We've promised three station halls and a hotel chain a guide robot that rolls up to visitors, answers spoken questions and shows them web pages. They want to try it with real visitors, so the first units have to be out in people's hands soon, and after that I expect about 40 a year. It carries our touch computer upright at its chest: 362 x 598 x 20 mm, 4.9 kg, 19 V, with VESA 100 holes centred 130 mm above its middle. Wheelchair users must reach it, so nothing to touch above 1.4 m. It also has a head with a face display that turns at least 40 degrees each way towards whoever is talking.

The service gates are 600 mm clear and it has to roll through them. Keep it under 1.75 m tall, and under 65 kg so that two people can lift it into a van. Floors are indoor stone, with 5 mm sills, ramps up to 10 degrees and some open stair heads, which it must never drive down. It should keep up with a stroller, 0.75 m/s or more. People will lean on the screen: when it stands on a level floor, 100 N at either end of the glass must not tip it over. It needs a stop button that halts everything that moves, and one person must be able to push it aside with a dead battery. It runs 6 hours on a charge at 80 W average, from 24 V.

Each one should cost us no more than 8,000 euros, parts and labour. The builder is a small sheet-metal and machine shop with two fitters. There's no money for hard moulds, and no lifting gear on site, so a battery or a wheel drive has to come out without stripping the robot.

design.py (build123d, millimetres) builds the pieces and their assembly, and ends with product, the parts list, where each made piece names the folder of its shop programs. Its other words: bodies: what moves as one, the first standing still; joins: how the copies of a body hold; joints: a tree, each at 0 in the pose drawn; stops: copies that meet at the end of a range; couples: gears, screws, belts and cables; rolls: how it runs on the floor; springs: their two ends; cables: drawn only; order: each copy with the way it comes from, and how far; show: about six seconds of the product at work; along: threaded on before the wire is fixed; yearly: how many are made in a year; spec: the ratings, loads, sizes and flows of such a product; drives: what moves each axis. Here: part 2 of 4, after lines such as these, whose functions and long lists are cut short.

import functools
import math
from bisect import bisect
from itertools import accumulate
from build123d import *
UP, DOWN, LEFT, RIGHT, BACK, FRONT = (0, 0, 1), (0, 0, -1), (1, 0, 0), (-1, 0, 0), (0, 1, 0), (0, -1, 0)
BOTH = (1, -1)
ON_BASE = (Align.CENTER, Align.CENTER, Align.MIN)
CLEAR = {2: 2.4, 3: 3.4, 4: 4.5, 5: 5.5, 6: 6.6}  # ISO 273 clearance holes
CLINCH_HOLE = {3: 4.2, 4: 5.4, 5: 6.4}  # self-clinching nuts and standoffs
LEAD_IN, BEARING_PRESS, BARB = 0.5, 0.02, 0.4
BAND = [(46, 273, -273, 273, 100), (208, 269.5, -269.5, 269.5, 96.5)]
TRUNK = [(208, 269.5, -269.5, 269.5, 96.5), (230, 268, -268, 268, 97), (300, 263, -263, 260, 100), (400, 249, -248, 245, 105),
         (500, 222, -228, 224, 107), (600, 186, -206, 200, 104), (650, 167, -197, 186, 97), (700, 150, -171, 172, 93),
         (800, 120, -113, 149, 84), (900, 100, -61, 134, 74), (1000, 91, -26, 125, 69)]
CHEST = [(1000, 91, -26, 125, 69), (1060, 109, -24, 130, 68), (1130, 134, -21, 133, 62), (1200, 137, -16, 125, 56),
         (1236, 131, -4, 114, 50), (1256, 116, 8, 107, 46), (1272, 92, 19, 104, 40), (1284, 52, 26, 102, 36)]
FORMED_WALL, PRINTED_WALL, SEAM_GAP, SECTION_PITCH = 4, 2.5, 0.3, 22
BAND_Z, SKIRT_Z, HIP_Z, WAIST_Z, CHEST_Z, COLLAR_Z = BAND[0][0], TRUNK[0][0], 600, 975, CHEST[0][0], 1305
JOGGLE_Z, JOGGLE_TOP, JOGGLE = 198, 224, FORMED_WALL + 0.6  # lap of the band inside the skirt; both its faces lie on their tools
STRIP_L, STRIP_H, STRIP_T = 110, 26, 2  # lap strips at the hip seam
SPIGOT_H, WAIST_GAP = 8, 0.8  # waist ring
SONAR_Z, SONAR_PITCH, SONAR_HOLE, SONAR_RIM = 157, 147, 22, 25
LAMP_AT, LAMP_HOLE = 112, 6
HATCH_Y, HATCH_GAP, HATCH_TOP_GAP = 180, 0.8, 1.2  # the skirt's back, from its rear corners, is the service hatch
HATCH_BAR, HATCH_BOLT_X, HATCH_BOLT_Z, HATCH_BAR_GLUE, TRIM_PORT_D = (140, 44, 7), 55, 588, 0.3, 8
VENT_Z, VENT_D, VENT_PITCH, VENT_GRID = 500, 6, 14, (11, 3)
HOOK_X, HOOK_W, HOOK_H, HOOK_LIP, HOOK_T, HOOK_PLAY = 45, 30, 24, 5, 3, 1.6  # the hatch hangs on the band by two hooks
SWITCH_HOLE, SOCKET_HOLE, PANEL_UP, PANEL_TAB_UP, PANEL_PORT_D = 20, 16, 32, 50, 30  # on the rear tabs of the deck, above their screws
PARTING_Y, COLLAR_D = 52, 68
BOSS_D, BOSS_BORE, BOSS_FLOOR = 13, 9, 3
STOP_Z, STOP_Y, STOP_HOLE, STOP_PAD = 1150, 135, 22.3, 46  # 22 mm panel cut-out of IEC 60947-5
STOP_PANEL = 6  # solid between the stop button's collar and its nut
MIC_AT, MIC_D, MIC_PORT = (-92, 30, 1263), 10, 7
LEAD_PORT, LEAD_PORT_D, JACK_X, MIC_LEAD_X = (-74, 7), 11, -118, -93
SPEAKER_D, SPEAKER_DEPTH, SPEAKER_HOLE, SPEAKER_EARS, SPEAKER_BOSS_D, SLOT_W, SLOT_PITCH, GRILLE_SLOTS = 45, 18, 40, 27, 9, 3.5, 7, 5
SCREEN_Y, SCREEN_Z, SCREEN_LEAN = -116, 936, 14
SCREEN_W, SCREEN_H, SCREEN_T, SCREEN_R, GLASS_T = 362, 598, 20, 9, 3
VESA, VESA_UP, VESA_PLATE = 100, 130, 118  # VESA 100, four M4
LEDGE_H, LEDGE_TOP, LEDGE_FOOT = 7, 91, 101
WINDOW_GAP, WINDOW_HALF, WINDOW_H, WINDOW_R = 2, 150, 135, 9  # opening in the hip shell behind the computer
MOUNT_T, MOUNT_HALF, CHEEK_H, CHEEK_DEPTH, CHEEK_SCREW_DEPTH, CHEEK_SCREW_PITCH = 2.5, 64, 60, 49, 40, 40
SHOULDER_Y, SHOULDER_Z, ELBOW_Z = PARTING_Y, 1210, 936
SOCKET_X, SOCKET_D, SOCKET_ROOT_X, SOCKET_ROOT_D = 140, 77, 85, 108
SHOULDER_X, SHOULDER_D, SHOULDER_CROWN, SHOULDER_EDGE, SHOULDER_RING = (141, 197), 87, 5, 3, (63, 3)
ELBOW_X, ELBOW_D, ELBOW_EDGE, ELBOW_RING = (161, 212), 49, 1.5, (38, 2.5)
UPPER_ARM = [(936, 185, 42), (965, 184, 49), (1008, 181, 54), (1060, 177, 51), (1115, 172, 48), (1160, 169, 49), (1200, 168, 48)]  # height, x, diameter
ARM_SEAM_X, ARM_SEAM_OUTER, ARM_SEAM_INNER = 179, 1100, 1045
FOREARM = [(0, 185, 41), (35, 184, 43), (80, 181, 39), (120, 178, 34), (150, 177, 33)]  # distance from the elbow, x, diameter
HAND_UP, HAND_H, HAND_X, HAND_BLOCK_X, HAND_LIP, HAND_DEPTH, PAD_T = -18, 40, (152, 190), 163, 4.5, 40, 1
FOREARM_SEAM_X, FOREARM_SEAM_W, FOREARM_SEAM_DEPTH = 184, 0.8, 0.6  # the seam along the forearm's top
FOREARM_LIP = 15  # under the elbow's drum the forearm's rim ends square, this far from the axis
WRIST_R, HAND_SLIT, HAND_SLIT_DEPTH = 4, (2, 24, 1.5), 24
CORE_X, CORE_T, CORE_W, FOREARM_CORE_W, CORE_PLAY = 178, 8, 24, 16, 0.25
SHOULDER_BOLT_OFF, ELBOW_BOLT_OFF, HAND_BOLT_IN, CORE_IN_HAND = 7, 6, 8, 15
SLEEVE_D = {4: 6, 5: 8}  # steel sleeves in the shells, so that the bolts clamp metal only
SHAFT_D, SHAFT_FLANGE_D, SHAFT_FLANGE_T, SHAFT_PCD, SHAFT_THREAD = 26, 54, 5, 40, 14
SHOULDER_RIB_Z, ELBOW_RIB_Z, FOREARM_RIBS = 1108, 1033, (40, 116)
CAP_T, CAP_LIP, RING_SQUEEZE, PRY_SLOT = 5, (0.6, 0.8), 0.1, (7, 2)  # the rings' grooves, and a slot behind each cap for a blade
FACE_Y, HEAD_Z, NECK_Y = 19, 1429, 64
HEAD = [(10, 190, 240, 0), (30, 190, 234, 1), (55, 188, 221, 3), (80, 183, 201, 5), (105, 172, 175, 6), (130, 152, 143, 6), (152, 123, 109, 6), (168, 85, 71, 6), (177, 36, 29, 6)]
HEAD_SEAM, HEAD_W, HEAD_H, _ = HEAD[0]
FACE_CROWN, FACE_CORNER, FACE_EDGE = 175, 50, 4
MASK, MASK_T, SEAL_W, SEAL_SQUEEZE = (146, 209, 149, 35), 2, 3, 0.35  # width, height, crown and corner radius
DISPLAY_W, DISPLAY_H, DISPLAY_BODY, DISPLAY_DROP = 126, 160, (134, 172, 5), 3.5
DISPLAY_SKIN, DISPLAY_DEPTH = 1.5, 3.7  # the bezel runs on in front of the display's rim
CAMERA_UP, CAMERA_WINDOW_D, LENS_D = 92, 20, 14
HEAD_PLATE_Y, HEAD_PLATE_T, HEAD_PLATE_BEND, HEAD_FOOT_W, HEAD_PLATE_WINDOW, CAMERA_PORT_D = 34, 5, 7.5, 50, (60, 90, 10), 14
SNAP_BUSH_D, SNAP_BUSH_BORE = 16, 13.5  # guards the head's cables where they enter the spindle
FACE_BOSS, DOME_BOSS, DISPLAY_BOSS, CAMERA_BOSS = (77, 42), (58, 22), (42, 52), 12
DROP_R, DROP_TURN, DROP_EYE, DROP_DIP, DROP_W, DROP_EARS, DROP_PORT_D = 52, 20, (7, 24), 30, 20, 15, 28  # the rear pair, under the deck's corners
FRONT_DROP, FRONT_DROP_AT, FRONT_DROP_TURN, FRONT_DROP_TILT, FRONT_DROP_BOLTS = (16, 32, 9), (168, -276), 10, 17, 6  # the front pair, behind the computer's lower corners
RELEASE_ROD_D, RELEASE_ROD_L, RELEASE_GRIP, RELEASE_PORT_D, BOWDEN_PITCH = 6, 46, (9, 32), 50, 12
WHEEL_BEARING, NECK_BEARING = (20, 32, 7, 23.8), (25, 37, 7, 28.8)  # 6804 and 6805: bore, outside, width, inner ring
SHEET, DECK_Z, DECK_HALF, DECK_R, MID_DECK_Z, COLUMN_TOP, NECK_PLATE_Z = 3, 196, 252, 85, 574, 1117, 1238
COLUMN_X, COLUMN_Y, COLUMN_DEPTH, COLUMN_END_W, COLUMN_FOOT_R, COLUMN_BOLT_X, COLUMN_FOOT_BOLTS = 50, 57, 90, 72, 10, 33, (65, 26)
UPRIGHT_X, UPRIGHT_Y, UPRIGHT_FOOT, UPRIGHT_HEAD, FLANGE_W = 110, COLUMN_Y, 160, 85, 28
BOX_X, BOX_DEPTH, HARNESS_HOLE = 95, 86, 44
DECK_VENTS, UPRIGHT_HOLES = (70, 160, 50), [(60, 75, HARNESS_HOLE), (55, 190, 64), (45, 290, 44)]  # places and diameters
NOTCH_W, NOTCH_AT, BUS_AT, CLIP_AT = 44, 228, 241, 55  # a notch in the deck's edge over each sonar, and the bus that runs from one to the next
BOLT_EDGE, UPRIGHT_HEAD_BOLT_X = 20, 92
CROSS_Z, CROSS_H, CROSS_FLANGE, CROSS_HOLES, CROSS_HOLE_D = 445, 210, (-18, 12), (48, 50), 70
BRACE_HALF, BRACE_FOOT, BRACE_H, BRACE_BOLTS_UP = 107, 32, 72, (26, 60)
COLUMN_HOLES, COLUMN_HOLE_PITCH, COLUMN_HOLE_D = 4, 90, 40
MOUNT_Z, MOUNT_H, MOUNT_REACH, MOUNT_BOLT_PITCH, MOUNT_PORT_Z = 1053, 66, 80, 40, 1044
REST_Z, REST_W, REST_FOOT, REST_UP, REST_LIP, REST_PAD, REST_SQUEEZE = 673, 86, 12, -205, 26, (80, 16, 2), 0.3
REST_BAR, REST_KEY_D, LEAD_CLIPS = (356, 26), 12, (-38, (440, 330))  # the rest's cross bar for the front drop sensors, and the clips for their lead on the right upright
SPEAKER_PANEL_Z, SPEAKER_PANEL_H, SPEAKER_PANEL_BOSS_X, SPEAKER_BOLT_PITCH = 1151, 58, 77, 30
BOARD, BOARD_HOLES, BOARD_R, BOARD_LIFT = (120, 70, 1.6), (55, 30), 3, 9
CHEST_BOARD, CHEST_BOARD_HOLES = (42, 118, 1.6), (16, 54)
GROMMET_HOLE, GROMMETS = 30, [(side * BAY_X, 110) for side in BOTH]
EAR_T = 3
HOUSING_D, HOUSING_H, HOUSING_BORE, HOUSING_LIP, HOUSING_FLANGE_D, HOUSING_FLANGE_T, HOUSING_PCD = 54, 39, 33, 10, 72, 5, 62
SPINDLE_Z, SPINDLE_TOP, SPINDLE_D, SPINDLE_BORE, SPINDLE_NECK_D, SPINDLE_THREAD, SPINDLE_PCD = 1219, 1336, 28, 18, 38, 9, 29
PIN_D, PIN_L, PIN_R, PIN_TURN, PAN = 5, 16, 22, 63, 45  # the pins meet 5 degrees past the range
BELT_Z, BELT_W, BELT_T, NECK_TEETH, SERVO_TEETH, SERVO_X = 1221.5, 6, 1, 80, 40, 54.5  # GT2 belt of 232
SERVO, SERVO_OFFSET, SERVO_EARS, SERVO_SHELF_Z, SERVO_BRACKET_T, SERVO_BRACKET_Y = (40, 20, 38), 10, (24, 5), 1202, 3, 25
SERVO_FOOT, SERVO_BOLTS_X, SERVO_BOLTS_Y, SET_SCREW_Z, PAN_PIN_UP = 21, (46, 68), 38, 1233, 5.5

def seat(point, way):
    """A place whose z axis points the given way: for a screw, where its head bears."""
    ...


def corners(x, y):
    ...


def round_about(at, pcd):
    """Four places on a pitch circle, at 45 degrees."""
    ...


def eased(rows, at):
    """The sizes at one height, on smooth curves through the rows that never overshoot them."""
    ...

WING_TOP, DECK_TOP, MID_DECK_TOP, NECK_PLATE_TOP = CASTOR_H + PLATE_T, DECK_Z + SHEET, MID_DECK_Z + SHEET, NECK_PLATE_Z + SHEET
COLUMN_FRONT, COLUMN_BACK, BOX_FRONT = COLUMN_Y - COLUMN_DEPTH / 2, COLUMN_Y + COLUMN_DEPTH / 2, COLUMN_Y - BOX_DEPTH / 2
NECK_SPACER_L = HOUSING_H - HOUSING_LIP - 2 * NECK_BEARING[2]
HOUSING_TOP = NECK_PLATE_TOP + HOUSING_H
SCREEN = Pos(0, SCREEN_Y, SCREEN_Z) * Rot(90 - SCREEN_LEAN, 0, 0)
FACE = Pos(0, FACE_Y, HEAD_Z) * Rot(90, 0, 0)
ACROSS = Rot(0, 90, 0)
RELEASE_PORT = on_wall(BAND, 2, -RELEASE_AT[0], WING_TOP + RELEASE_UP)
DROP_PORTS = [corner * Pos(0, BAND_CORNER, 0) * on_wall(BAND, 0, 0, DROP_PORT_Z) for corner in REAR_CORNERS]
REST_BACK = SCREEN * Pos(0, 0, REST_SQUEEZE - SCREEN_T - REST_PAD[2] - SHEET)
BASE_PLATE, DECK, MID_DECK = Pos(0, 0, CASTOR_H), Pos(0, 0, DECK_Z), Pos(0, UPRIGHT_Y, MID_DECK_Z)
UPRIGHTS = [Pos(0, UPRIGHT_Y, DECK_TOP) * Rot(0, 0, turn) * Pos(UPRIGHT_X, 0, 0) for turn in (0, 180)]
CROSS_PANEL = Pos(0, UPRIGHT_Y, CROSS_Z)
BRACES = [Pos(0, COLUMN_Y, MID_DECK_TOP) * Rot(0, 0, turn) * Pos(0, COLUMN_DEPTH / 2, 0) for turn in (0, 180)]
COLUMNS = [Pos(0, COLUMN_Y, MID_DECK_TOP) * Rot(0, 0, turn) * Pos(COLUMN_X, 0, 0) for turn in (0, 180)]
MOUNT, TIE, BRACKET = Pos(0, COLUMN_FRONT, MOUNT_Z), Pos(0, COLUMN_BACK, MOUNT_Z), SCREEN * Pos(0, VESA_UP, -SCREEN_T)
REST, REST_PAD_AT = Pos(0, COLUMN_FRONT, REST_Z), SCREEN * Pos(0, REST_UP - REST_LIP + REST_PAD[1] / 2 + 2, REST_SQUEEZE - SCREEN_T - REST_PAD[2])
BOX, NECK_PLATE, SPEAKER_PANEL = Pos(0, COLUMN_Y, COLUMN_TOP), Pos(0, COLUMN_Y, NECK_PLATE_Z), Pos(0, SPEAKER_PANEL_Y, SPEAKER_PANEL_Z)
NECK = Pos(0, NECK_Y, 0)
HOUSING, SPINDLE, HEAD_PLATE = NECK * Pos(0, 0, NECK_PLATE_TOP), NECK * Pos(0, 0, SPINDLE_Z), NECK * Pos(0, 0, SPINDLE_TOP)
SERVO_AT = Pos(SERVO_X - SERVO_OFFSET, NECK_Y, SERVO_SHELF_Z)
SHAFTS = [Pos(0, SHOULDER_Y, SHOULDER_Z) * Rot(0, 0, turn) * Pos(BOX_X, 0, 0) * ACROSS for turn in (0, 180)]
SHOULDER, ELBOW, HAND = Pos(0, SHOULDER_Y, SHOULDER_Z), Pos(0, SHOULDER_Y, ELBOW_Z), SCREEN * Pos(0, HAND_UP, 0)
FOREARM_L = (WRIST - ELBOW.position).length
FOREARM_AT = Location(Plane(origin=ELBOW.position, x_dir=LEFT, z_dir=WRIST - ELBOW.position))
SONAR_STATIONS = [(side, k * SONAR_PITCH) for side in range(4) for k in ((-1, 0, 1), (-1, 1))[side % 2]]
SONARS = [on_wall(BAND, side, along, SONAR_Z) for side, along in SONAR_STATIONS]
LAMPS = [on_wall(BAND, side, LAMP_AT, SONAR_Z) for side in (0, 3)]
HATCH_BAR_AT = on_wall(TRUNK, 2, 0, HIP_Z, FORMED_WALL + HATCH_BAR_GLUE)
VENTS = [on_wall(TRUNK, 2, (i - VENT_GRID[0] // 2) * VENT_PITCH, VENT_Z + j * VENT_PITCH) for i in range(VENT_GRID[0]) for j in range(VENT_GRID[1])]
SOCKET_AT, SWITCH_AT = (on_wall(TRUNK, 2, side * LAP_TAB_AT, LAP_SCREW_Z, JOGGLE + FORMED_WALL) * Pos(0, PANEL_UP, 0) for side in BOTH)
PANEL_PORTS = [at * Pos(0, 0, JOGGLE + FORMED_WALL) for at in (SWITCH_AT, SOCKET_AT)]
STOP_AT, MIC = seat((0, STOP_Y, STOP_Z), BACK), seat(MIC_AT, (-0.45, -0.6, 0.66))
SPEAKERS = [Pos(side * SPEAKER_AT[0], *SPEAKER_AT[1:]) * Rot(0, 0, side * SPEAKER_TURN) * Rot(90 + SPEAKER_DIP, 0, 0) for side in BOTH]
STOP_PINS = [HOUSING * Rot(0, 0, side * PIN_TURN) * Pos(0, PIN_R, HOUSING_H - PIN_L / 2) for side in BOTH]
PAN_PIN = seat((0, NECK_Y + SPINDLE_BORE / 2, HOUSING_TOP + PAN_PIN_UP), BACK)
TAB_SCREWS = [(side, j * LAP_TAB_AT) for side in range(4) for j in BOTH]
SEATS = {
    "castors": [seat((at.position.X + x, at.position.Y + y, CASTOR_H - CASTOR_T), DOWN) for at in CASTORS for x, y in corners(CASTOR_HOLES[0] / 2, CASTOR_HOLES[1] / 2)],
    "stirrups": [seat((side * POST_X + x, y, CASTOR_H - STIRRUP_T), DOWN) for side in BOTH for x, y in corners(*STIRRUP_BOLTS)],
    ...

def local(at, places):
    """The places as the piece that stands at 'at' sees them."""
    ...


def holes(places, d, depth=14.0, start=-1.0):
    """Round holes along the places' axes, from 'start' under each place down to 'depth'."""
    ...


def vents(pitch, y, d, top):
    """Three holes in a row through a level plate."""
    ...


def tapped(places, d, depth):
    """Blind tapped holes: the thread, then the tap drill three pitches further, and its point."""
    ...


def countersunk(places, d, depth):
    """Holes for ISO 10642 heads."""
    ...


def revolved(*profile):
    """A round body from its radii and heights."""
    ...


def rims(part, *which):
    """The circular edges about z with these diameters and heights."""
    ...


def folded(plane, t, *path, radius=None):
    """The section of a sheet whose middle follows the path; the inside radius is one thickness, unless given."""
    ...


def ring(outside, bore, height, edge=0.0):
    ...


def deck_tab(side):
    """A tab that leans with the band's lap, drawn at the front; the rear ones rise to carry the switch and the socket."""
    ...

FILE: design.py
def make_deck():
    """Carries the battery, the electrics and the uprights; eight tabs take the band, the skirt and the hatch."""
    t = SHEET
    with BuildPart() as deck:
        with BuildSketch():
            RectangleRounded(2 * DECK_HALF, 2 * DECK_HALF, DECK_R)
            with Locations(*GROMMETS):
                Circle(HARNESS_HOLE / 2, mode=Mode.SUBTRACT)
            with Locations(*(Rot(0, 0, 90 * side) * Pos(along, -NOTCH_AT - NOTCH_W / 2) for side, along in SONAR_STATIONS)):
                RectangleRounded(NOTCH_W, NOTCH_W, 6, mode=Mode.SUBTRACT)
        extrude(amount=t)
        vents(*DECK_VENTS, t)
        for side, along in TAB_SCREWS:
            add(Rot(0, 0, 90 * side) * Pos(along, 0, 0) * deck_tab(side))
        holes(local(DECK, SEATS["deck"] + SEATS["upright ends"]), CLEAR[6])
        holes(local(DECK, SEATS["upright feet"] + SEATS["catches"] + SEATS["tray"]), CLINCH_HOLE[5])
        holes(local(DECK, SEATS["units"] + SEATS["drop sensors"]), CLINCH_HOLE[4])
        holes(local(DECK, SEATS["board"]), CLINCH_HOLE[3], 20)
        holes(local(DECK, SEATS["band"] + SEATS["skirt"]), 3, 13)
        holes(local(DECK, SEATS["hatch foot"]), CLINCH_HOLE[3], 13)
        holes(local(DECK, [SWITCH_AT]), SWITCH_HOLE)
        holes(local(DECK, [SOCKET_AT]), SOCKET_HOLE)
    return deck.part


def make_upright():
    t, height, at = SHEET, MID_DECK_Z - DECK_TOP, UPRIGHTS[0]
    with BuildPart() as upright:
        extrude(folded(Plane.XZ, t, (FLANGE_W, t / 2), (-t / 2, t / 2), (-t / 2, height - t / 2), (-t - FLANGE_W, height - t / 2)), amount=UPRIGHT_FOOT, both=True)
        with BuildSketch(Plane.YZ):
            half = [(UPRIGHT_FOOT, 0), (UPRIGHT_FOOT, BOLT_EDGE), (UPRIGHT_HEAD, height - BOLT_EDGE), (UPRIGHT_HEAD, height)]
            Polygon(*half, *((-y, z) for y, z in half[::-1]), align=None)
            for y, z, d in UPRIGHT_HOLES:
                with Locations((y, z), (-y, z)):
                    Circle(d / 2, mode=Mode.SUBTRACT)
        extrude(amount=2 * FLANGE_W, both=True, mode=Mode.INTERSECT)
        holes(local(at, SEATS["upright ends"][:2]), CLEAR[6])
        holes(local(at, SEATS["upright feet"][:1] + SEATS["cross panel"][:2]), CLEAR[5])
        holes(local(at, SEATS["mid deck"][:2]), CLINCH_HOLE[5])
    return upright.part


def make_cross_panel():
    t = SHEET
    x, (y, tip) = UPRIGHT_X - 1.5 * t, CROSS_FLANGE
    with BuildPart() as panel:
        extrude(folded(Plane.XY, t, (-x, tip), (-x, y), (x, y), (x, tip)), amount=CROSS_H / 2, both=True)
        holes([seat((i, y + t, k), BACK) for i, k in corners(*CROSS_HOLES)], CROSS_HOLE_D)
        holes(local(CROSS_PANEL, SEATS["cross panel"]), CLINCH_HOLE[5])
    return panel.part


def make_mid_deck():
    with BuildPart() as deck:
        with BuildSketch():
            RectangleRounded(2 * UPRIGHT_X + 10, 2 * UPRIGHT_HEAD + 10, 12)
            with Locations((0, COLUMN_Y - UPRIGHT_Y)):
                Circle(HARNESS_HOLE / 2, mode=Mode.SUBTRACT)
        extrude(amount=SHEET)
        holes(local(MID_DECK, SEATS["mid deck"]), CLEAR[5])
        holes(local(MID_DECK, SEATS["column feet"]), CLINCH_HOLE[5])
    return deck.part


def make_column():
    """A channel with a foot at each end; two of them pass through the waist."""
    t, height, at = SHEET, COLUMN_TOP - MID_DECK_TOP, COLUMNS[0]
    y, foot = COLUMN_DEPTH / 2 - t / 2, FLANGE_W - 2
    with BuildPart() as column:
        extrude(folded(Plane.XY.offset(height / 2), t, (-FLANGE_W, -y), (-t / 2, -y), (-t / 2, y), (-FLANGE_W, y)), amount=height / 2 - 4 * t, both=True)
        extrude(folded(Plane.XZ, t, (foot, t / 2), (-t / 2, t / 2), (-t / 2, height - t / 2), (foot, height - t / 2)), amount=COLUMN_END_W / 2, both=True)
        fillet(column.edges().filter_by(Axis.Z).group_by(Axis.X)[-1], COLUMN_FOOT_R)
        holes([seat((0, 0, (k + 1) * COLUMN_HOLE_PITCH), LEFT) for k in range(COLUMN_HOLES)], COLUMN_HOLE_D, 2 * t)
        holes(local(at, SEATS["column feet"][:2]), CLEAR[5])
        holes(local(at, SEATS["chest box"][:2] + SEATS["mount"][:2] + SEATS["tie"][:2] + SEATS["braces"][:4]), CLINCH_HOLE[5])
        holes([place.inverse() * bolt for place, bolt in zip(COLUMNS, SEATS["rest"])], CLINCH_HOLE[5])
    return column.part


def make_column_brace():
    """An angle across both columns' flanges; it takes their bending straight into the uprights."""
    t = SHEET
    with BuildPart() as brace:
        extrude(folded(Plane.YZ, t, (BRACE_FOOT, t / 2), (t / 2, t / 2), (t / 2, BRACE_H)), amount=BRACE_HALF, both=True)
        with BuildSketch(Plane.XZ):
            half = [(BRACE_HALF, 0), (BRACE_HALF, BOLT_EDGE), (COLUMN_X, BRACE_H)]
            Polygon(*half, *((-x, z) for x, z in half[::-1]), align=None)
        extrude(amount=-BRACE_FOOT, mode=Mode.INTERSECT)
        holes([at for at in local(BRACES[0], SEATS["braces"] + SEATS["mid deck"]) if at.position.Y > 0], CLEAR[5])
    return brace.part


def make_screen_mount():
    """Its cheeks reach forward through the chest shell."""
    t = MOUNT_T
    x, reach = MOUNT_HALF - t / 2, MOUNT_REACH
    with BuildPart() as mount:
        extrude(folded(Plane.XY, t, (-x, -reach), (-x, -t / 2), (x, -t / 2), (x, -reach)), amount=MOUNT_H / 2, both=True)
        with Locations(MOUNT.inverse() * BRACKET * Pos(0, 0, -10)):
            Box(3 * MOUNT_HALF, 3 * MOUNT_H, reach, align=ON_BASE, mode=Mode.SUBTRACT)
        holes([seat((0, 0, MOUNT_PORT_Z - MOUNT_Z), BACK)], GROMMET_HOLE)
        holes(local(MOUNT, SEATS["mount"]), CLEAR[5])
        holes(local(MOUNT, SEATS["cheeks"]), CLINCH_HOLE[5])
        holes(local(MOUNT, SEATS["chest front"][2:]), CLINCH_HOLE[4])
    return mount.part


def make_screen_bracket():
    t = MOUNT_T
    x, depth = MOUNT_HALF + 0.1 + t / 2, CHEEK_DEPTH - SCREEN_T
    with BuildPart() as bracket:
        extrude(folded(Plane.XZ, t, (-x, -depth), (-x, -t / 2), (x, -t / 2), (x, -depth)), amount=CHEEK_H / 2, both=True)
        with BuildSketch():
            RectangleRounded(VESA_PLATE, VESA_PLATE, 6)
        extrude(amount=-t)
        holes(local(BRACKET, SEATS["VESA"]), CLEAR[4])  # VESA 100
        holes(local(BRACKET, SEATS["cheeks"]), CLEAR[5])
    return bracket.part


def make_screen_rest():
    """Backs the computer's lower end, through the hip shell's opening, against a hand that leans on the glass. Its cross bar carries the front drop sensors."""
    t, bar = SHEET, REST.inverse() * REST_BACK * Pos(0, FRONT_DROP_AT[1], 0)
    knee, tip = ((REST.inverse() * SCREEN * Pos(0, up, REST_SQUEEZE - SCREEN_T - REST_PAD[2] - t / 2)).position for up in (REST_UP, FRONT_DROP_AT[1]))
    root = knee.Z + (knee.Y + t / 2) * math.tan(math.radians(SCREEN_LEAN))
    key_up = (REST_Z - (REST_BACK * Pos(0, 0, t / 2)).position.Z) / math.cos(math.radians(SCREEN_LEAN))
    with BuildPart() as rest:
        extrude(folded(Plane.YZ, t, (-t / 2, -REST_FOOT), (-t / 2, root), (knee.Y, knee.Z), (tip.Y, tip.Z)), amount=REST_W / 2, both=True)
        with BuildSketch(Plane(bar)):
            RectangleRounded(*REST_BAR, 4)
        extrude(amount=t)
        holes(local(REST, SEATS["rest"]), CLEAR[5])
        holes(local(REST, [REST_BACK * Pos(side * COLUMN_BOLT_X, key_up, t) for side in BOTH]), REST_KEY_D)  # its screws and their key pass here
        holes(local(REST, SEATS["front drop sensors"]), 3)
    return rest.part


def make_rest_pad():
    with BuildPart() as pad:
        with BuildSketch():
            RectangleRounded(REST_PAD[0], REST_PAD[1], 2)
        extrude(amount=REST_PAD[2])
    return pad.part


def make_column_tie():
    with BuildPart() as tie:
        with BuildSketch(Plane.XZ):
            RectangleRounded(2 * COLUMN_BOLT_X + BOLT_EDGE, MOUNT_BOLT_PITCH + BOLT_EDGE, 5)
        extrude(amount=-SHEET)
        holes(local(TIE, SEATS["tie"]), CLEAR[5])
    return tie.part


def make_chest_box():
    t, x, top = SHEET, BOX_X - SHEET / 2, NECK_PLATE_Z - COLUMN_TOP - SHEET
    with BuildPart() as box:
        extrude(folded(Plane.XZ, t, (-x, top), (-x, t / 2), (x, t / 2), (x, top)), amount=BOX_DEPTH / 2, both=True)
        holes([Pos(0, 0, t)], HARNESS_HOLE)
        holes(local(BOX, SEATS["chest box"] + SEATS["shafts"]), CLEAR[5])
        holes(local(BOX, SEATS["speaker panel"]), CLINCH_HOLE[5])
        holes(local(BOX, SHAFTS), SHAFT_D / 2 + 3)
    return box.part


def make_speaker_panel():
    """Closes the chest box in front; it carries the loudspeakers' board, whose sockets face the open back, and the chest's front shell."""
    t, x = SHEET, BOX_X + SHEET / 2
    with BuildPart() as panel:
        extrude(folded(Plane.XY, t, (-x, FLANGE_W + t), (-x, t / 2), (x, t / 2), (x, FLANGE_W + t)), amount=SPEAKER_PANEL_H / 2, both=True)
        holes(local(SPEAKER_PANEL, SEATS["speaker panel"]), CLEAR[5])
        holes(local(SPEAKER_PANEL, SEATS["chest board"]), CLINCH_HOLE[3], 20)
        holes(local(SPEAKER_PANEL, SEATS["chest front"][:2]), CLINCH_HOLE[4])
    return panel.part


# Neck

def make_neck_plate():
    t, x, foot = SHEET, BOX_X - 1.5 * SHEET, SHOULDER_Z - SHAFT_FLANGE_D / 2 - NECK_PLATE_Z
    with BuildPart() as plate:
        extrude(folded(Plane.XZ, t, (-x, foot), (-x, t / 2), (x, t / 2), (x, foot)), amount=BOX_DEPTH / 2, both=True)
        holes(local(NECK_PLATE, [HOUSING]), HOUSING_BORE)
        holes(local(NECK_PLATE, SEATS["housing"]), CLINCH_HOLE[4])
        holes(local(NECK_PLATE, SEATS["shafts"]), CLINCH_HOLE[5])
        with Locations(*local(NECK_PLATE, SEATS["servo bracket"])):
            add(slot(CLEAR[4] + 4, CLEAR[4], 2 * t), mode=Mode.SUBTRACT)  # the belt is tensioned here
    return plate.part


def slot(length, width, depth):
    with BuildPart() as part:
        with BuildSketch():
            SlotOverall(length, width)
        extrude(amount=-depth)
    return part.part


def make_neck_housing():
    outside = NECK_BEARING[1] - BEARING_PRESS
    with BuildPart() as housing:
        Cylinder(HOUSING_FLANGE_D / 2, HOUSING_FLANGE_T, align=ON_BASE)
        Cylinder(HOUSING_D / 2, HOUSING_H, align=ON_BASE)
        holes([seat((0, 0, 0), DOWN)], outside, HOUSING_H - HOUSING_LIP)  # seat of two 6805 bearings
        Hole(HOUSING_BORE / 2)
        chamfer(rims(housing, (outside, 0), (HOUSING_D, HOUSING_H), (HOUSING_FLANGE_D, 0), (HOUSING_FLANGE_D, HOUSING_FLANGE_T)), LEAD_IN)
        holes(local(HOUSING, SEATS["housing"]), CLEAR[4])
        with Locations(*local(HOUSING, STOP_PINS)):
            add(revolved((0, PIN_L), (PIN_D / 2, PIN_L), (PIN_D / 2, -1), (0, -1 - 0.3 * PIN_D)), mode=Mode.SUBTRACT)
    return housing.part


def make_neck_spacer():
    return ring(SPINDLE_D, NECK_BEARING[0] + 0.2, NECK_SPACER_L, 0.2)


def make_neck_spindle():
    shoulder, length = HOUSING_TOP - HOUSING_LIP - SPINDLE_Z, SPINDLE_TOP - SPINDLE_Z
    with BuildPart() as spindle:
        for d, z0, z1 in ((NECK_BEARING[0], 0, shoulder), (SPINDLE_D, shoulder, length), (SPINDLE_NECK_D, HOUSING_TOP + 1 - SPINDLE_Z, length)):
            with Locations((0, 0, z0)):
                Cylinder(d / 2, z1 - z0, align=ON_BASE)
        Hole(SPINDLE_BORE / 2)
        chamfer(rims(spindle, (NECK_BEARING[0], 0), (SPINDLE_BORE, 0), (SPINDLE_BORE, length), (SPINDLE_NECK_D, length), (SPINDLE_NECK_D, HOUSING_TOP + 1 - SPINDLE_Z)), LEAD_IN)
        tapped(round_about(Pos(0, 0, length), SPINDLE_PCD), 4, SPINDLE_THREAD)
        holes(local(SPINDLE, [PAN_PIN]), PIN_D, 1, -SPINDLE_NECK_D / 2)
    return spindle.part


def make_servo_bracket():
    t, top, y = SERVO_BRACKET_T, NECK_PLATE_Z - SERVO_SHELF_Z, SERVO_BRACKET_Y - NECK_Y
    with BuildPart() as bracket:
        extrude(folded(Plane.YZ, t, (SERVO[1] / 2 + 8, -t / 2), (y, -t / 2), (y, top - t / 2), (y + SERVO_FOOT, top - t / 2)), amount=SERVO_EARS[0] + 7, both=True)
        with Locations((SERVO_BOLTS_X[0] - SERVO_X + SERVO_OFFSET - 7.5, y + SERVO_FOOT, top)):
            Box(SERVO[0], 50, 20, align=(Align.MAX, Align.CENTER, Align.CENTER), mode=Mode.SUBTRACT)  # room for the housing's nut
        Box(SERVO[0] + 1, SERVO[1] + 1, 3 * t, mode=Mode.SUBTRACT)
        holes(local(SERVO_AT, SEATS["servo"]), 3)
        holes(local(SERVO_AT, SEATS["servo bracket"]), CLINCH_HOLE[4])
    return bracket.part


def make_head_plate():
    t, y, middle = HEAD_PLATE_T, HEAD_PLATE_Y - NECK_Y + HEAD_PLATE_T / 2, HEAD_Z - SPINDLE_TOP
    foot, top = HEAD_FOOT_W / 2, middle + CAMERA_UP + 12
    with BuildPart() as plate:
        extrude(folded(Plane.YZ, t, (0, t / 2), (y, t / 2), (y, 20), radius=HEAD_PLATE_BEND), amount=foot, both=True)
        with BuildSketch():
            Circle(foot)
            Rectangle(2 * foot, foot, align=(Align.CENTER, Align.MIN), mode=Mode.INTERSECT)
        extrude(amount=t)
        with BuildSketch(Plane.XZ.offset(-y)):
            wide = FACE_BOSS[0] + 6
            half = [(foot, 16), (wide, middle - FACE_BOSS[1] - 8), (wide, middle + FACE_BOSS[1] + 8), (CAMERA_BOSS + 8, top)]
            Polygon(*half, *((-x, z) for x, z in half[::-1]), align=None)
            with Locations((0, middle)):
                RectangleRounded(*HEAD_PLATE_WINDOW, mode=Mode.SUBTRACT)
            with Locations((0, middle + CAMERA_UP - 2)):
                Circle(CAMERA_PORT_D / 2, mode=Mode.SUBTRACT)
        extrude(amount=t / 2, both=True)
        holes([Pos(0, 0, t)], SNAP_BUSH_D)
        holes(local(HEAD_PLATE, SEATS["head plate"]), CLEAR[4])
        holes(local(HEAD_PLATE, SEATS["display"] + SEATS["camera"] + SEATS["face"]), CLEAR[3])
        holes(local(HEAD_PLATE, SEATS["dome"]), 3)
    return plate.part


def bare_board(size, screws):
    with BuildPart() as board:
        with BuildSketch():
            RectangleRounded(size[0], size[1], BOARD_R)
            with Locations(*corners(*screws)):
                Circle(3.2 / 2, mode=Mode.SUBTRACT)
        extrude(amount=size[2])
    return board.part


def make_controller_board():
    return bare_board(BOARD, BOARD_HOLES)


def make_chest_board():
    return bare_board(CHEST_BOARD, CHEST_BOARD_HOLES)


# Body shells

def section(rows, z, inset=0.0, square=True):
    """The outline at one height, drawn in by 'inset' square to the wall, or else level."""
    (half, front, back, r), above = eased(rows, z), eased(rows, z + 0.1)
    side, fore, aft = (inset * math.hypot(1, square * (v - u) / 0.1) for u, v in zip((half, front, back), above))
    with BuildSketch(Plane.XY.offset(z)) as outline:
        with Locations((0, (front + fore + back - aft) / 2)):
            RectangleRounded(2 * (half - side), back - aft - front - fore, r - inset)
    return outline.sketch


@functools.cache
def trunk(z0, z1, inset=0.0):
    steps = round((z1 - z0) / (SECTION_PITCH if z0 < VENT_Z else SECTION_PITCH / 2))
    with BuildPart() as body:
        loft([section(TRUNK, z0 + (z1 - z0) * k / steps, inset) for k in range(steps + 1)])
    return body.part


def trunk_room(z0, z1):
    """The inside of a formed shell, which runs on past both rims."""
    return trunk(z0 - 10, z1 + 10, FORMED_WALL)


def band_body(inset=0.0, past=0.0):
    drop = inset / 4
    with BuildPart() as body:
        loft([section(BAND, BAND_Z - past, inset), section(BAND, JOGGLE_Z - drop, inset),
              section(TRUNK, SKIRT_Z - drop, JOGGLE + inset), section(TRUNK, JOGGLE_TOP + past, JOGGLE + inset)], ruled=True)
    return body.part

def make_base_band():
    with BuildPart() as band:
        add(band_body())
        add(band_body(FORMED_WALL, 10), mode=Mode.SUBTRACT)
        holes(SONARS, SONAR_HOLE, 6)
        holes(LAMPS, LAMP_HOLE, 6)
        holes(DROP_PORTS, DROP_PORT_D, 8)
        holes([RELEASE_PORT], RELEASE_PORT_D, 6)
        countersunk(SEATS["band"], 3, 6)
        holes(SEATS["skirt"] + SEATS["hatch foot"], CLEAR[3], 11)
    return band.part


SKIRT_EDGE, HATCH_EDGE = Plane(origin=(0, HATCH_Y, 0), z_dir=FRONT), Plane(origin=(0, HATCH_Y + HATCH_GAP, 0), z_dir=BACK)


def make_skirt():
    with BuildPart() as skirt:
        add(trunk(SKIRT_Z, HIP_Z))
        add(trunk_room(SKIRT_Z, HIP_Z), mode=Mode.SUBTRACT)
        split(bisect_by=SKIRT_EDGE, keep=Keep.TOP)
        countersunk(SEATS["skirt"], 3, 6)
    return skirt.part


def make_hatch():
    """Four screws free it; it then still hangs on its hooks, until its top is tipped out and it is lifted off. No wire runs to it."""
    with BuildPart() as hatch:
        add(trunk(SKIRT_Z, HIP_Z))
        add(trunk_room(SKIRT_Z, HIP_Z), mode=Mode.SUBTRACT)
        split(bisect_by=HATCH_EDGE, keep=Keep.TOP)
        split(bisect_by=Plane.XY.offset(HIP_Z - HATCH_TOP_GAP), keep=Keep.BOTTOM)
        countersunk(SEATS["hatch foot"] + SEATS["hatch top"], 3, 6)
        holes(PANEL_PORTS, PANEL_PORT_D, 8, -3)
        holes(VENTS, VENT_D, 6)
    return hatch.part


def make_hatch_bar():
    with BuildPart() as bar:
        with BuildSketch():
            RectangleRounded(HATCH_BAR[0], HATCH_BAR[1], 4)
        extrude(amount=-HATCH_BAR[2])
        holes(local(HATCH_BAR_AT, SEATS["hatch top"]), 4)  # M3 inserts
    return bar.part


def make_hatch_hook():
    """Glued inside the hatch; its lip hangs behind the band's rim."""
    throat = JOGGLE + HOOK_PLAY - HATCH_BAR_GLUE
    back = throat + HOOK_T
    with BuildPart() as hook:
        with BuildSketch(Plane.YZ):
            Polygon((0, 0), (HOOK_H, 0), (HOOK_H, -HOOK_T), (HOOK_LIP, -back), (-HOOK_LIP, -back), (-HOOK_LIP, -throat - 1.5), (-HOOK_LIP + 2, -throat), (0, -throat), align=None)
        extrude(amount=HOOK_W / 2, both=True)
    return hook.part


def make_lap_strip():
    with BuildPart() as strip:
        with BuildSketch():
            RectangleRounded(STRIP_L, STRIP_H, 4)
        extrude(amount=-STRIP_T)
    return strip.part


def hip_window():
    """The opening in which the computer's lower end sits, behind a ledge; drawn on the glass."""
    sill = -SCREEN_H / 2 - WINDOW_GAP
    half = [(LEDGE_TOP, LEDGE_H - SCREEN_H / 2), (LEDGE_FOOT, sill), (WINDOW_HALF, sill), (WINDOW_HALF, sill + 35), (LEDGE_TOP - 20, sill + WINDOW_H)]
    with BuildSketch() as window:
        Polygon(*half, *((-x, y) for x, y in half[::-1]), align=None)
        fillet(window.vertices(), WINDOW_R)
    return window.sketch


def make_hip_shell():
    with BuildPart() as hip:
        add(trunk(HIP_Z + SEAM_GAP, WAIST_Z - 0.15))
        add(trunk_room(HIP_Z, WAIST_Z), mode=Mode.SUBTRACT)
        extrude(SCREEN * Pos(0, 0, 30) * hip_window(), amount=-95, mode=Mode.SUBTRACT)
    return hip.part


def make_waist_ring():
    """Couples the hip shell to the halves of the chest by a spigot on each side."""
    with BuildPart() as waist:
        loft([section(TRUNK, WAIST_Z), section(TRUNK, CHEST_Z - WAIST_GAP)])
        extrude(section(TRUNK, WAIST_Z, FORMED_WALL + 0.2), amount=-SPIGOT_H)
        extrude(Pos(0, 0, -WAIST_GAP) * section(CHEST, CHEST_Z, PRINTED_WALL + SEAM_GAP, False), amount=SPIGOT_H)
        low, high = section(TRUNK, WAIST_Z, FORMED_WALL + 2.2), section(CHEST, CHEST_Z, PRINTED_WALL + SEAM_GAP + 2, False)
        loft([Pos(0, 0, -SPIGOT_H - 1) * low, low, high, Pos(0, 0, SPIGOT_H + 1) * high], ruled=True, mode=Mode.SUBTRACT)
    return waist.part


@functools.cache
def chest_body(wall=0.0):
    """The chest with its shoulder sockets and its collar; with a wall, the room inside."""
    rows = [(z - wall * (z > SHOULDER_Z or z == CHEST_Z), half - wall, front + wall, back - wall, r - wall) for z, half, front, back, r in CHEST]
    run = [0, *accumulate(math.hypot(b[0] - a[0], b[1] - a[1]) for a, b in zip(rows, rows[1:]))]
    along = [(s, *row) for s, row in zip(run, rows)]
    with BuildPart() as body:
        for k in range(17):
            z, half, front, back, r = eased(along, run[-1] * k / 16)
            with BuildSketch(Plane.XY.offset(z)):
                with Locations((0, (front + back) / 2)):
                    RectangleRounded(2 * half, back - front, r)
        loft()
        for side in BOTH:
            with Locations(SHOULDER * Pos(side * SOCKET_ROOT_X, 0, 0) * Rot(0, side * 90, 0)):
                Cone(SOCKET_ROOT_D / 2 - wall, SOCKET_D / 2 - wall, SOCKET_X - SOCKET_ROOT_X - wall, align=ON_BASE)
        with Locations(NECK * Pos(0, 0, NECK_PLATE_Z)):
            Cylinder(COLLAR_D / 2 - wall, COLLAR_Z - NECK_PLATE_Z + wall, align=ON_BASE)
    return body.part


def posts(places, d, start, length):
    """Round bosses that rise along the places' axes."""
    with BuildPart() as part:
        with Locations(*(place * Pos(0, 0, start) for place in places)):
            Cylinder(d / 2, length, align=ON_BASE)
    return part.part


def chest_half(way, bosses):
    with BuildPart() as half:
        add(chest_body())
        add(chest_body(PRINTED_WALL) - bosses, mode=Mode.SUBTRACT)
        split(bisect_by=Plane(origin=(0, PARTING_Y, 0), z_dir=way), keep=Keep.TOP)
        holes(SHAFTS, SHAFT_D + 1, -20, -60)
    return half.part


def make_chest_front():
    closing = [place * Pos(0, 0, -BOSS_FLOOR) for place in SEATS["chest back"]]
    bosses = [*posts(SEATS["chest front"], BOSS_D, -BOSS_FLOOR, 60).solids(), *posts(closing, BOSS_D - 2, -90, 92).solids(), posts([MIC], MIC_D + 5, -12, 20),
              *(at * ring(SPEAKER_HOLE + 8, SPEAKER_HOLE, SPEAKER_HOLE) for at in SPEAKERS), *posts(SEATS["speakers"], SPEAKER_BOSS_D, -SPEAKER_HOLE, SPEAKER_HOLE - EAR_T).solids()]
    with BuildPart() as front:
        add(chest_half(FRONT, bosses))
        holes(SEATS["chest front"], BOSS_BORE, 0, -60)
        holes(SEATS["chest front"], CLEAR[4])
        holes(closing, 5, 10)  # M4 inserts
        with Locations(*((side * (MOUNT_HALF - MOUNT_T), CHEST[0][2], MOUNT_Z) for side in BOTH)):
            Box(2 * MOUNT_T + 2, 50, MOUNT_H + 2, mode=Mode.SUBTRACT)
        holes([seat((0, COLUMN_FRONT, MOUNT_PORT_Z), BACK)], GROMMET_HOLE, 60)
        for up in (SLOT_PITCH * (k - GRILLE_SLOTS // 2) for k in range(GRILLE_SLOTS)):  # a grille at the end of each loudspeaker's duct
            with Locations(*(at * Pos(0, up, SPEAKER_HOLE) for at in SPEAKERS)):
                add(slot(2 * math.sqrt((SPEAKER_HOLE / 2 - 3) ** 2 - up ** 2) + SLOT_W, SLOT_W, SPEAKER_HOLE), mode=Mode.SUBTRACT)
        holes(SEATS["speakers"], 4, EAR_T + 6)  # M3 inserts
        holes([Pos(*LEAD_PORT, COLLAR_Z)], LEAD_PORT_D, COLLAR_Z - NECK_PLATE_TOP)
        holes([MIC], MIC_PORT, 14, -12)
        holes([MIC], MIC_D + 0.2, 14, 6)
    return front.part


def make_chest_back():
    with BuildPart() as back:
        add(chest_half(BACK, posts(SEATS["chest back"], BOSS_D, -2 * BOSS_FLOOR, 100).solids()))
        with Locations(STOP_AT * Pos(0, 0, -STOP_PANEL)):
            Cylinder(STOP_PAD / 2, STOP_PANEL, align=ON_BASE)
        holes([STOP_AT], STOP_HOLE)
        holes([STOP_AT], STOP_PAD - 10, 14, STOP_PANEL)
        holes(SEATS["chest back"], BOSS_BORE, 0, -100)
        holes(SEATS["chest back"], CLEAR[4])
    return back.part


# Head. Its pieces are drawn on the face, with z pointing out of it.

def visor(width, height, crown, corner, inset=0.0, depth=0.0):
    """Straight sides under a crowned top and chin."""
    with BuildSketch(Plane.XY.offset(-depth)) as outline:
        Rectangle(width - 2 * inset, 2 * height)
        for side in BOTH:
            with Locations((0, side * (height / 2 - crown))):
                Circle(crown - inset, mode=Mode.INTERSECT)
        fillet(outline.vertices(), corner - inset)
    return outline.sketch


def head_rim(inset=0.0, depth=0.0):
    return visor(HEAD_W, HEAD_H, FACE_CROWN, FACE_CORNER, inset, depth)


def dome(wall=0.0):
    end = HEAD[-1][0]
    with BuildPart() as body:
        for depth, width, height, drop in HEAD:
            rounding = (depth - HEAD_SEAM) / (end - HEAD_SEAM)
            crown, corner = max(width, height) * (FACE_CROWN / HEAD_H - 0.05 * rounding), min(width, height) * (FACE_CORNER / HEAD_W + 0.1 * rounding)
            add((Pos(0, -drop, 0) * visor(width, height, crown, corner, wall, depth - wall * (rounding or 1))).faces())
        loft()
    return body.part


def make_head_dome():
    screws = local(FACE, SEATS["dome"])
    with BuildPart() as head:
        add(dome())
        add(dome(PRINTED_WALL) - posts(screws, BOSS_D - 1, -BOSS_FLOOR, HEAD_W).solids(), mode=Mode.SUBTRACT)
        holes(screws, BOSS_BORE - 1, 0, -HEAD_W)
        holes(screws, CLEAR[3])
        with BuildSketch(Plane.XZ.offset(HEAD_H / 2 + 1)):
            with Locations((0, FACE_Y - NECK_Y + 25)):
                SlotCenterToCenter(50, SPINDLE_NECK_D + 3, rotation=90)
        extrude(amount=-20, mode=Mode.SUBTRACT)  # it slides over the spindle from behind
    return head.part


def make_face_bezel():
    floor, screws = MASK_T + PRINTED_WALL, local(FACE, SEATS["face"])
    with BuildPart() as bezel:
        extrude(head_rim(), amount=-HEAD_SEAM + SEAM_GAP)
        fillet(bezel.faces().sort_by(Axis.Z)[-1].edges(), FACE_EDGE)
        extrude(head_rim(PRINTED_WALL + 1, HEAD_SEAM - 1), amount=-4)  # lip inside the dome
        extrude(head_rim(2 * PRINTED_WALL + 0.5, floor), amount=-HEAD_SEAM - 5, mode=Mode.SUBTRACT)
        add(posts(screws, 9, -HEAD_PLATE_T - (HEAD_PLATE_Y - FACE_Y - floor) - 0.5, HEAD_PLATE_Y - FACE_Y - floor + 0.5))
        extrude(visor(*MASK, -SEAL_W), amount=-MASK_T, mode=Mode.SUBTRACT)
        with BuildSketch(Plane.XY.offset(-MASK_T - DISPLAY_SKIN)):
            with Locations((0, -DISPLAY_DROP)):
                RectangleRounded(DISPLAY_BODY[0] + 1, DISPLAY_BODY[1] + 1, 1.5)
        extrude(amount=-floor, mode=Mode.SUBTRACT)  # the display's pocket, open to the back only
        with BuildSketch():
            RectangleRounded(DISPLAY_W + 1, DISPLAY_H + 1, 2.5)
            with Locations((0, CAMERA_UP - 3)):
                SlotCenterToCenter(6, LENS_D + 1, rotation=90)
        extrude(amount=-2 * floor, mode=Mode.SUBTRACT)
        holes(screws, 4, HEAD_PLATE_T + 8)  # M3 inserts
    return bezel.part


def make_face_mask():
    with BuildPart() as mask:
        with BuildSketch():
            add(visor(*MASK))
            RectangleRounded(DISPLAY_W, DISPLAY_H, 2, mode=Mode.SUBTRACT)
            with Locations((0, CAMERA_UP - CAMERA_WINDOW_D / 2)):
                SlotCenterToCenter(CAMERA_WINDOW_D, CAMERA_WINDOW_D + 0.2, rotation=90, mode=Mode.SUBTRACT)
        extrude(amount=-MASK_T)
    return mask.part


def make_camera_window():
    """A black surround; the lens looks through its hole."""
    with BuildPart() as window:
        with BuildSketch():
            Circle(CAMERA_WINDOW_D / 2)
            Rectangle(CAMERA_WINDOW_D, CAMERA_UP - DISPLAY_H / 2, align=(Align.CENTER, Align.MAX))
            Circle(LENS_D / 2 + 0.25, mode=Mode.SUBTRACT)
        extrude(amount=-MASK_T)
    return window.part


def make_face_seal():
    with BuildPart() as seal:
        extrude(visor(*MASK, -SEAL_W - SEAL_SQUEEZE), amount=-MASK_T)
        extrude(visor(*MASK, SEAL_SQUEEZE), amount=-MASK_T, mode=Mode.SUBTRACT)
    return seal.part


# Arms. The left arm's pieces are drawn; the right arm's are their mirror images.

def make_shoulder_shaft():
    length = CORE_X - BOX_X
    with BuildPart() as shaft:
        Cylinder(SHAFT_FLANGE_D / 2, SHAFT_FLANGE_T, align=ON_BASE)
        Cylinder(SHAFT_D / 2, length, align=ON_BASE)
        with Locations((0, 0, -SHEET + 0.5)):
            Cylinder((SHAFT_D / 2 + 2.8) / 2, SHEET, align=ON_BASE)  # pilot in the chest box
        chamfer(rims(shaft, (SHAFT_D, length), (SHAFT_FLANGE_D, 0), (SHAFT_FLANGE_D, SHAFT_FLANGE_T), (SHAFT_D / 2 + 2.8, -SHEET + 0.5)), LEAD_IN)
        holes(local(SHAFTS[0], SEATS["shafts"][:4]), CLEAR[5], SHAFT_FLANGE_T + 1)
        tapped([Pos(side * SHOULDER_BOLT_OFF, 0, length) for side in BOTH], 5, SHAFT_THREAD)
    return shaft.part


def make_upper_arm_core():
    length = SHOULDER_Z - ELBOW_Z
    with BuildPart() as core:
        with BuildSketch(Plane.YZ):
            with Locations((0, -length / 2)):
                SlotCenterToCenter(length + 6, CORE_W, rotation=90)
            with Locations(*((0, side * SHOULDER_BOLT_OFF) for side in BOTH)):
                Circle(CLEAR[5] / 2, mode=Mode.SUBTRACT)
            with Locations(*((0, side * ELBOW_BOLT_OFF - length) for side in BOTH)):
                Circle(CLEAR[4] / 2, mode=Mode.SUBTRACT)
        extrude(amount=CORE_T / 2, both=True)
    return core.part


def make_forearm_core():
    with BuildPart() as core:
        with BuildSketch(Plane.YZ):
            Circle(CORE_W / 2)
            with Locations((0, (FOREARM_L + CORE_IN_HAND) / 2)):
                RectangleRounded(FOREARM_CORE_W, FOREARM_L + CORE_IN_HAND, 3)
        extrude(amount=CORE_T / 2, both=True)
        holes(local(FOREARM_AT, SEATS["elbows"][:2]), 4, 2 * CORE_X)
        holes([seat((CORE_T, 0, FOREARM_L + HAND_BOLT_IN), LEFT)], 4)
    return core.part


def limb(rows, inset=0.0, drop=0.0, past=0.0):
    """A round limb along z, through rows of height, x and diameter."""
    z0, z1 = rows[0][0] - past, rows[-1][0] + past
    with BuildPart() as body:
        for k in range(10):
            z = z0 + (z1 - z0) * k / 9
            x, d = eased(rows, z)
            with BuildSketch(Plane.XY.offset(z - drop)):
                with Locations((x, 0)):
                    Circle(d / 2 - inset)
        loft()
    return body.part


def barrel(span, d, edge=0.0, crown=0.0):
    """A joint's drum along x, which may swell in its middle."""
    (a, b), r = span, d / 2 - crown
    with BuildPart() as body:
        with BuildSketch(Plane.XZ) as outline:
            with BuildLine():
                Polyline((a, r), (a, 0), (b, 0), (b, r))
                ThreePointArc((b, r), ((a + b) / 2, d / 2), (a, r)) if crown else Line((b, r), (a, r))
            make_face()
            if edge:
                fillet(outline.vertices().group_by(Axis.Y)[-1], edge)
        revolve(axis=Axis.X)
    return body.part


def bulkheads(heights, x, width):
    """Ribs across a limb's room, each with a slot for the core and two ways out for the powder."""
    with BuildPart() as ribs:
        for z in heights:
            with BuildSketch(Plane.XY.offset(z)):
                with Locations((x, 0)):
                    Circle(ELBOW_D)
                    Rectangle(CORE_T + 2 * CORE_PLAY, width + 2 * CORE_PLAY, mode=Mode.SUBTRACT)
                    Rectangle(CORE_T + 12, width / 3, mode=Mode.SUBTRACT)
        extrude(amount=PRINTED_WALL)
    return ribs.solids()


def below_seam(drop, gap):
    """All that lies under the upper arm's stepped seam."""
    x, outer, inner = ARM_SEAM_X - gap, ARM_SEAM_OUTER - drop + gap, ARM_SEAM_INNER - drop + gap
    with BuildPart() as body:
        with BuildSketch(Plane.XZ):
            Polygon((x - 60, inner - 200), (x + 60, inner - 200), (x + 60, outer), (x, outer), (x, inner), (x - 60, inner), align=None)
        extrude(amount=ELBOW_D, both=True)
    return body.part


def cap_recess(x, o_ring):
    """The seat of a cap in a barrel's end, and a slot from behind through which a blade gets under the cap's rim."""
    r = o_ring[0] / 2 + o_ring[1] * (1 - RING_SQUEEZE)
    with Locations(seat((x, 0, 0), LEFT)):
        add(revolved((0, 1), (r + LEAD_IN, 1), (r + LEAD_IN, 0), (r, -LEAD_IN), (r, -CAP_T), (0, -CAP_T)), mode=Mode.SUBTRACT)
    with Locations((x - CAP_T, o_ring[0] / 2 - 4, 0)):
        Box(PRY_SLOT[1], 20, PRY_SLOT[0], align=(Align.CENTER, Align.MIN, Align.CENTER), mode=Mode.SUBTRACT)


def ring_depth(o_ring):
    """How far the middle of a cap's groove lies behind its face."""
    return CAP_LIP[1] + 0.55 * o_ring[1]


def sided(side, part):
    with BuildPart() as piece:
        add(part if side > 0 else mirror(part, about=Plane.YZ, mode=Mode.PRIVATE))
    return piece.part


@functools.cache
def shoulder_shell():
    wall, web, end = PRINTED_WALL, CORE_X + CORE_T, seat((SHOULDER_X[1], 0, 0), LEFT)
    with BuildPart() as shell:
        add(barrel(SHOULDER_X, SHOULDER_D, SHOULDER_EDGE, SHOULDER_CROWN))
        add(limb(UPPER_ARM, drop=SHOULDER_Z))
        ribs = bulkheads([SHOULDER_RIB_Z - SHOULDER_Z], CORE_X + CORE_T / 2, CORE_W)
        add(limb(UPPER_ARM, wall, SHOULDER_Z, -1) - ribs - barrel((web + 0.5, SHOULDER_X[1]), SHOULDER_D - 6 * wall), mode=Mode.SUBTRACT)
        add(barrel((SHOULDER_X[0] + wall, web), SHOULDER_D - 3 * wall, crown=SHOULDER_CROWN / 2), mode=Mode.SUBTRACT)
        add(below_seam(SHOULDER_Z, SEAM_GAP), mode=Mode.SUBTRACT)
        cap_recess(SHOULDER_X[1], SHOULDER_RING)
        holes([end], SHOULDER_RING[0] - 6, SHOULDER_X[1] - web - wall)
        holes([seat((SHOULDER_X[0], 0, 0), RIGHT)], SHAFT_D + 0.5, 2 * wall)
        holes(local(SHOULDER, SEATS["shoulders"][:2]), SLEEVE_D[5] + 0.2, 2 * wall)
    return shell.part


@functools.cache
def elbow_shell():
    wall, web, end = PRINTED_WALL, CORE_X + CORE_T, seat((ELBOW_X[1], 0, 0), LEFT)
    well = CORE_W + 1
    with BuildPart() as shell:
        add(limb(UPPER_ARM, drop=ELBOW_Z))
        add(below_seam(ELBOW_Z, 0), mode=Mode.INTERSECT)
        add(barrel(ELBOW_X, ELBOW_D, ELBOW_EDGE))
        add(limb(UPPER_ARM, wall, ELBOW_Z, -12) - bulkheads([ELBOW_RIB_Z - ELBOW_Z], CORE_X + CORE_T / 2, CORE_W) - barrel((web, ELBOW_X[1]), well + 2 * wall), mode=Mode.SUBTRACT)
        add(barrel((ELBOW_X[0] + wall, ELBOW_X[1] - CAP_T - wall), ELBOW_D - 2 * wall) - barrel((web, ELBOW_X[1]), well + 2 * wall), mode=Mode.SUBTRACT)
        cap_recess(ELBOW_X[1], ELBOW_RING)
        holes([end], well, ELBOW_X[1] - web - wall)
        holes(local(ELBOW, SEATS["elbows"][:2]), SLEEVE_D[4] + 0.2, 2 * wall)
        with Locations(ELBOW.inverse() * FOREARM_AT * Pos(CORE_X - CORE_T / 2, 0, CORE_W / 2)):
            Box(CORE_T + 2, CORE_W + 1, ELBOW_D / 2, align=ON_BASE, mode=Mode.SUBTRACT)  # way in for the forearm's core
    return shell.part


def forearm_seam():
    with BuildPart() as groove:
        with Locations((FOREARM_SEAM_X, 0, -1)):
            Box(FOREARM_SEAM_W, ELBOW_D, FOREARM[-1][0] + 2, align=(Align.CENTER, Align.MIN, Align.MIN))
        add(limb(FOREARM, FOREARM_SEAM_DEPTH, past=2), mode=Mode.SUBTRACT)
    return groove.part


@functools.cache
def forearm_shell():
    from_elbow = FOREARM_AT.inverse() * ELBOW
    with BuildPart() as shell:
        add(limb(FOREARM))
        add(forearm_seam(), mode=Mode.SUBTRACT)
        add(limb(FOREARM, PRINTED_WALL, past=1) - bulkheads(FOREARM_RIBS, CORE_X - CORE_T / 2, FOREARM_CORE_W), mode=Mode.SUBTRACT)
        add(barrel(ELBOW_X, ELBOW_D + 2 * SEAM_GAP), mode=Mode.SUBTRACT)
        add(from_elbow * limb(UPPER_ARM, -SEAM_GAP, ELBOW_Z), mode=Mode.SUBTRACT)
        split(bisect_by=Plane.XY.offset(FOREARM_LIP), keep=Keep.TOP)
        split(bisect_by=Plane(FOREARM_AT.inverse() * HAND * Pos(0, 0, -HAND_DEPTH - SEAM_GAP)), keep=Keep.BOTTOM)
    return shell.part


@functools.cache
def hand():
    """A clip over the computer's edge, on a block that takes the forearm's core."""
    tip, out = HAND_X
    with BuildPart() as clip:
        with BuildSketch(Plane.XZ) as outline:
            Polygon((tip, 0.3), (SCREEN_W / 2 + PAD_T, 0.3), (SCREEN_W / 2 + PAD_T, -SCREEN_T - 0.3), (HAND_BLOCK_X, -SCREEN_T - 0.3),
                    (HAND_BLOCK_X, -HAND_DEPTH), (out + 4, -HAND_DEPTH), (out, HAND_LIP), (tip, HAND_LIP), align=None)
            fillet(outline.vertices().group_by(Axis.Y)[-1].sort_by(Axis.X)[-1], 5)
            fillet(outline.vertices().group_by(Axis.Y)[0].sort_by(Axis.X)[-1], WRIST_R)
            chamfer([v for v in outline.vertices() if v.X < CORE_X and -SCREEN_T - 1 < v.Y < 1], 1)
        extrude(amount=HAND_H / 2, both=True)
        fillet([edge for face in clip.faces().filter_by(Axis.Y) for edge in face.edges() if edge.center().X > out - 4 or edge.center().Z > HAND_LIP - 0.1], 3)
        with Locations(HAND.inverse() * FOREARM_AT * Pos(CORE_X - CORE_T / 2 + CORE_PLAY, 0, FOREARM_L - 10)):
            Box(CORE_T + 2 * CORE_PLAY, FOREARM_CORE_W + 2 * CORE_PLAY, CORE_IN_HAND + 10.3, align=ON_BASE, mode=Mode.SUBTRACT)
        with Locations(Pos(out + 4, 0, -HAND_SLIT_DEPTH) * ACROSS * Rot(0, 0, 90)):
            add(slot(HAND_SLIT[1], HAND_SLIT[0], HAND_SLIT[2] + 4 * (HAND_DEPTH - HAND_SLIT_DEPTH) / (HAND_DEPTH + HAND_LIP)), mode=Mode.SUBTRACT)
        countersunk(local(HAND, SEATS["hands"][:1]), 4, CORE_X - HAND_BLOCK_X + 5)
    return clip.part


def make_left_shoulder():
    return sided(1, shoulder_shell())


def make_right_shoulder():
    return sided(-1, shoulder_shell())


def make_left_elbow():
    return sided(1, elbow_shell())


def make_right_elbow():
    return sided(-1, elbow_shell())


def make_left_forearm():
    return sided(1, forearm_shell())


def make_right_forearm():
    return sided(-1, forearm_shell())


def make_left_hand():
    return sided(1, hand())


def make_right_hand():
    return sided(-1, hand())


def make_hand_pad():
    with BuildPart() as pad:
        with BuildSketch():
            RectangleRounded(SCREEN_T - 2, HAND_H - 6, 2)
        extrude(amount=PAD_T)
    return pad.part


def joint_cap(o_ring):
    """Covers a joint's bolts; an O-ring in the groove of its rim holds it in the recess."""
    root, rim = o_ring[0] / 2, o_ring[0] / 2 + CAP_LIP[0]
    top, bottom = CAP_T - CAP_LIP[1], CAP_T + CAP_LIP[1] - 2 * ring_depth(o_ring)
    with BuildPart() as cap:
        with BuildSketch(Plane.XZ) as outline:
            Polygon((0, 0), (rim, 0), (rim, bottom), (root, bottom), (root, top), (rim, top), (rim, CAP_T), (0, CAP_T), align=None)
            chamfer(outline.vertices().group_by(Axis.X)[-1].sort_by(Axis.Y)[0], LEAD_IN)
        revolve(axis=Axis.Z)
        holes([seat((0, 0, 0), DOWN)], o_ring[0] - 8, CAP_T - 2)
    return cap.part


def make_shoulder_cap():
    return joint_cap(SHOULDER_RING)


def make_elbow_cap():
    return joint_cap(ELBOW_RING)


# Standard parts

def screw(head, d, length, key):
    """A shank under a head given by its radii and heights, with a hexagon socket."""
    top = head[-1][1]
    with BuildPart() as part:
        add(revolved((0, -length), (0.38 * d, -length), (d / 2, 0.12 * d - length), *head))
        with BuildSketch(Plane.XY.offset(top)):
            RegularPolygon(key / 2, 6, major_radius=False)
        extrude(amount=-0.35 * d, mode=Mode.SUBTRACT)
    return part.part


def make_button_screw(d, length):
    r, k, key = {3: (2.85, 1.65, 2), 4: (3.8, 2.2, 2.5), 5: (4.75, 2.75, 3), 6: (5.25, 3.3, 4)}[d]  # ISO 7380
    return screw([(d / 2, 0), (r, 0), (r, 0.15 * k), (0.85 * r, 0.55 * k), (0.5 * r, k), (0, k)], d, length, key)


def make_flanged_screw(d, length):
    flange, rim, r, k, key = {5: (5.9, 0.9, 4.75, 2.75, 3), 6: (6.8, 1.2, 5.25, 3.3, 4)}[d]  # ISO 7380-2
    return screw([(d / 2, 0), (flange, 0), (flange, rim), (r, rim), (0.5 * r, k), (0, k)], d, length, key)


def make_cap_screw(d, length):
    r, key = {4: (3.5, 3), 5: (4.25, 4)}[d]  # ISO 4762
    return screw([(d / 2, 0), (r, 0), (r, 0.9 * d), (r - 0.1 * d, d), (0, d)], d, length, key)


def make_flat_screw(d, length):
    return screw([(d / 2, -0.62 * d), (1.12 * d, 0), (0, 0)], d, length, {3: 2, 4: 2.5}[d])  # ISO 10642


def make_set_screw(d, length):
    return screw([(d / 2, 0), (0, 0)], d, length, d / 2)  # ISO 4026


def make_clinch_nut(d):
    r, h = {3: (3.15, 1.5), 4: (3.95, 2), 5: (4.35, 2)}[d]
    return revolved((d / 2, -0.9), (CLINCH_HOLE[d] / 2, -0.9), (CLINCH_HOLE[d] / 2, 0), (r, 0), (r, h), (d / 2, h))


def make_stud():
    return revolved((0, 0), (2.5, 0), (2.5, 9.4), (1.9, 10), (0, 10))


def make_lock_nut():
    with BuildPart() as nut:
        with BuildSketch():
            RegularPolygon(4, 6, major_radius=False)  # ISO 7040 M5
        extrude(amount=4.7)
        add(revolved((0, 4.7), (3.75, 4.7), (3.2, 6.2), (0, 6.2)))
        Hole(2.5)
    return nut.part


def make_insert(d, length):
    return revolved((d / 2, -length), (d / 2 + 0.5, -length), (d / 2 + 0.5, 0), (d / 2, 0))


def make_dowel():
    r, edge = PIN_D / 2, PIN_D / 10
    return revolved((0, 0), (r - edge, 0), (r, edge), (r, PIN_L - edge), (r - edge, PIN_L), (0, PIN_L))


def make_inner_ring(bearing):
    return ring(bearing[3], bearing[0], bearing[2], 0.2)


def make_outer_ring(bearing):
    bore, outside, width, inner = bearing
    seal, race = inner / 2 + 0.05, outside / 2 - (inner - bore) / 2
    return revolved((seal, 0.3), (race, 0.3), (race, 0), (outside / 2 - 0.2, 0), (outside / 2, 0.2), (outside / 2, width - 0.2),
                    (outside / 2 - 0.2, width), (race, width), (race, width - 0.3), (seal, width - 0.3))


def make_o_ring(size):
    with BuildPart() as part:
        Torus((size[0] + size[1]) / 2, size[1] / 2)
    return part.part
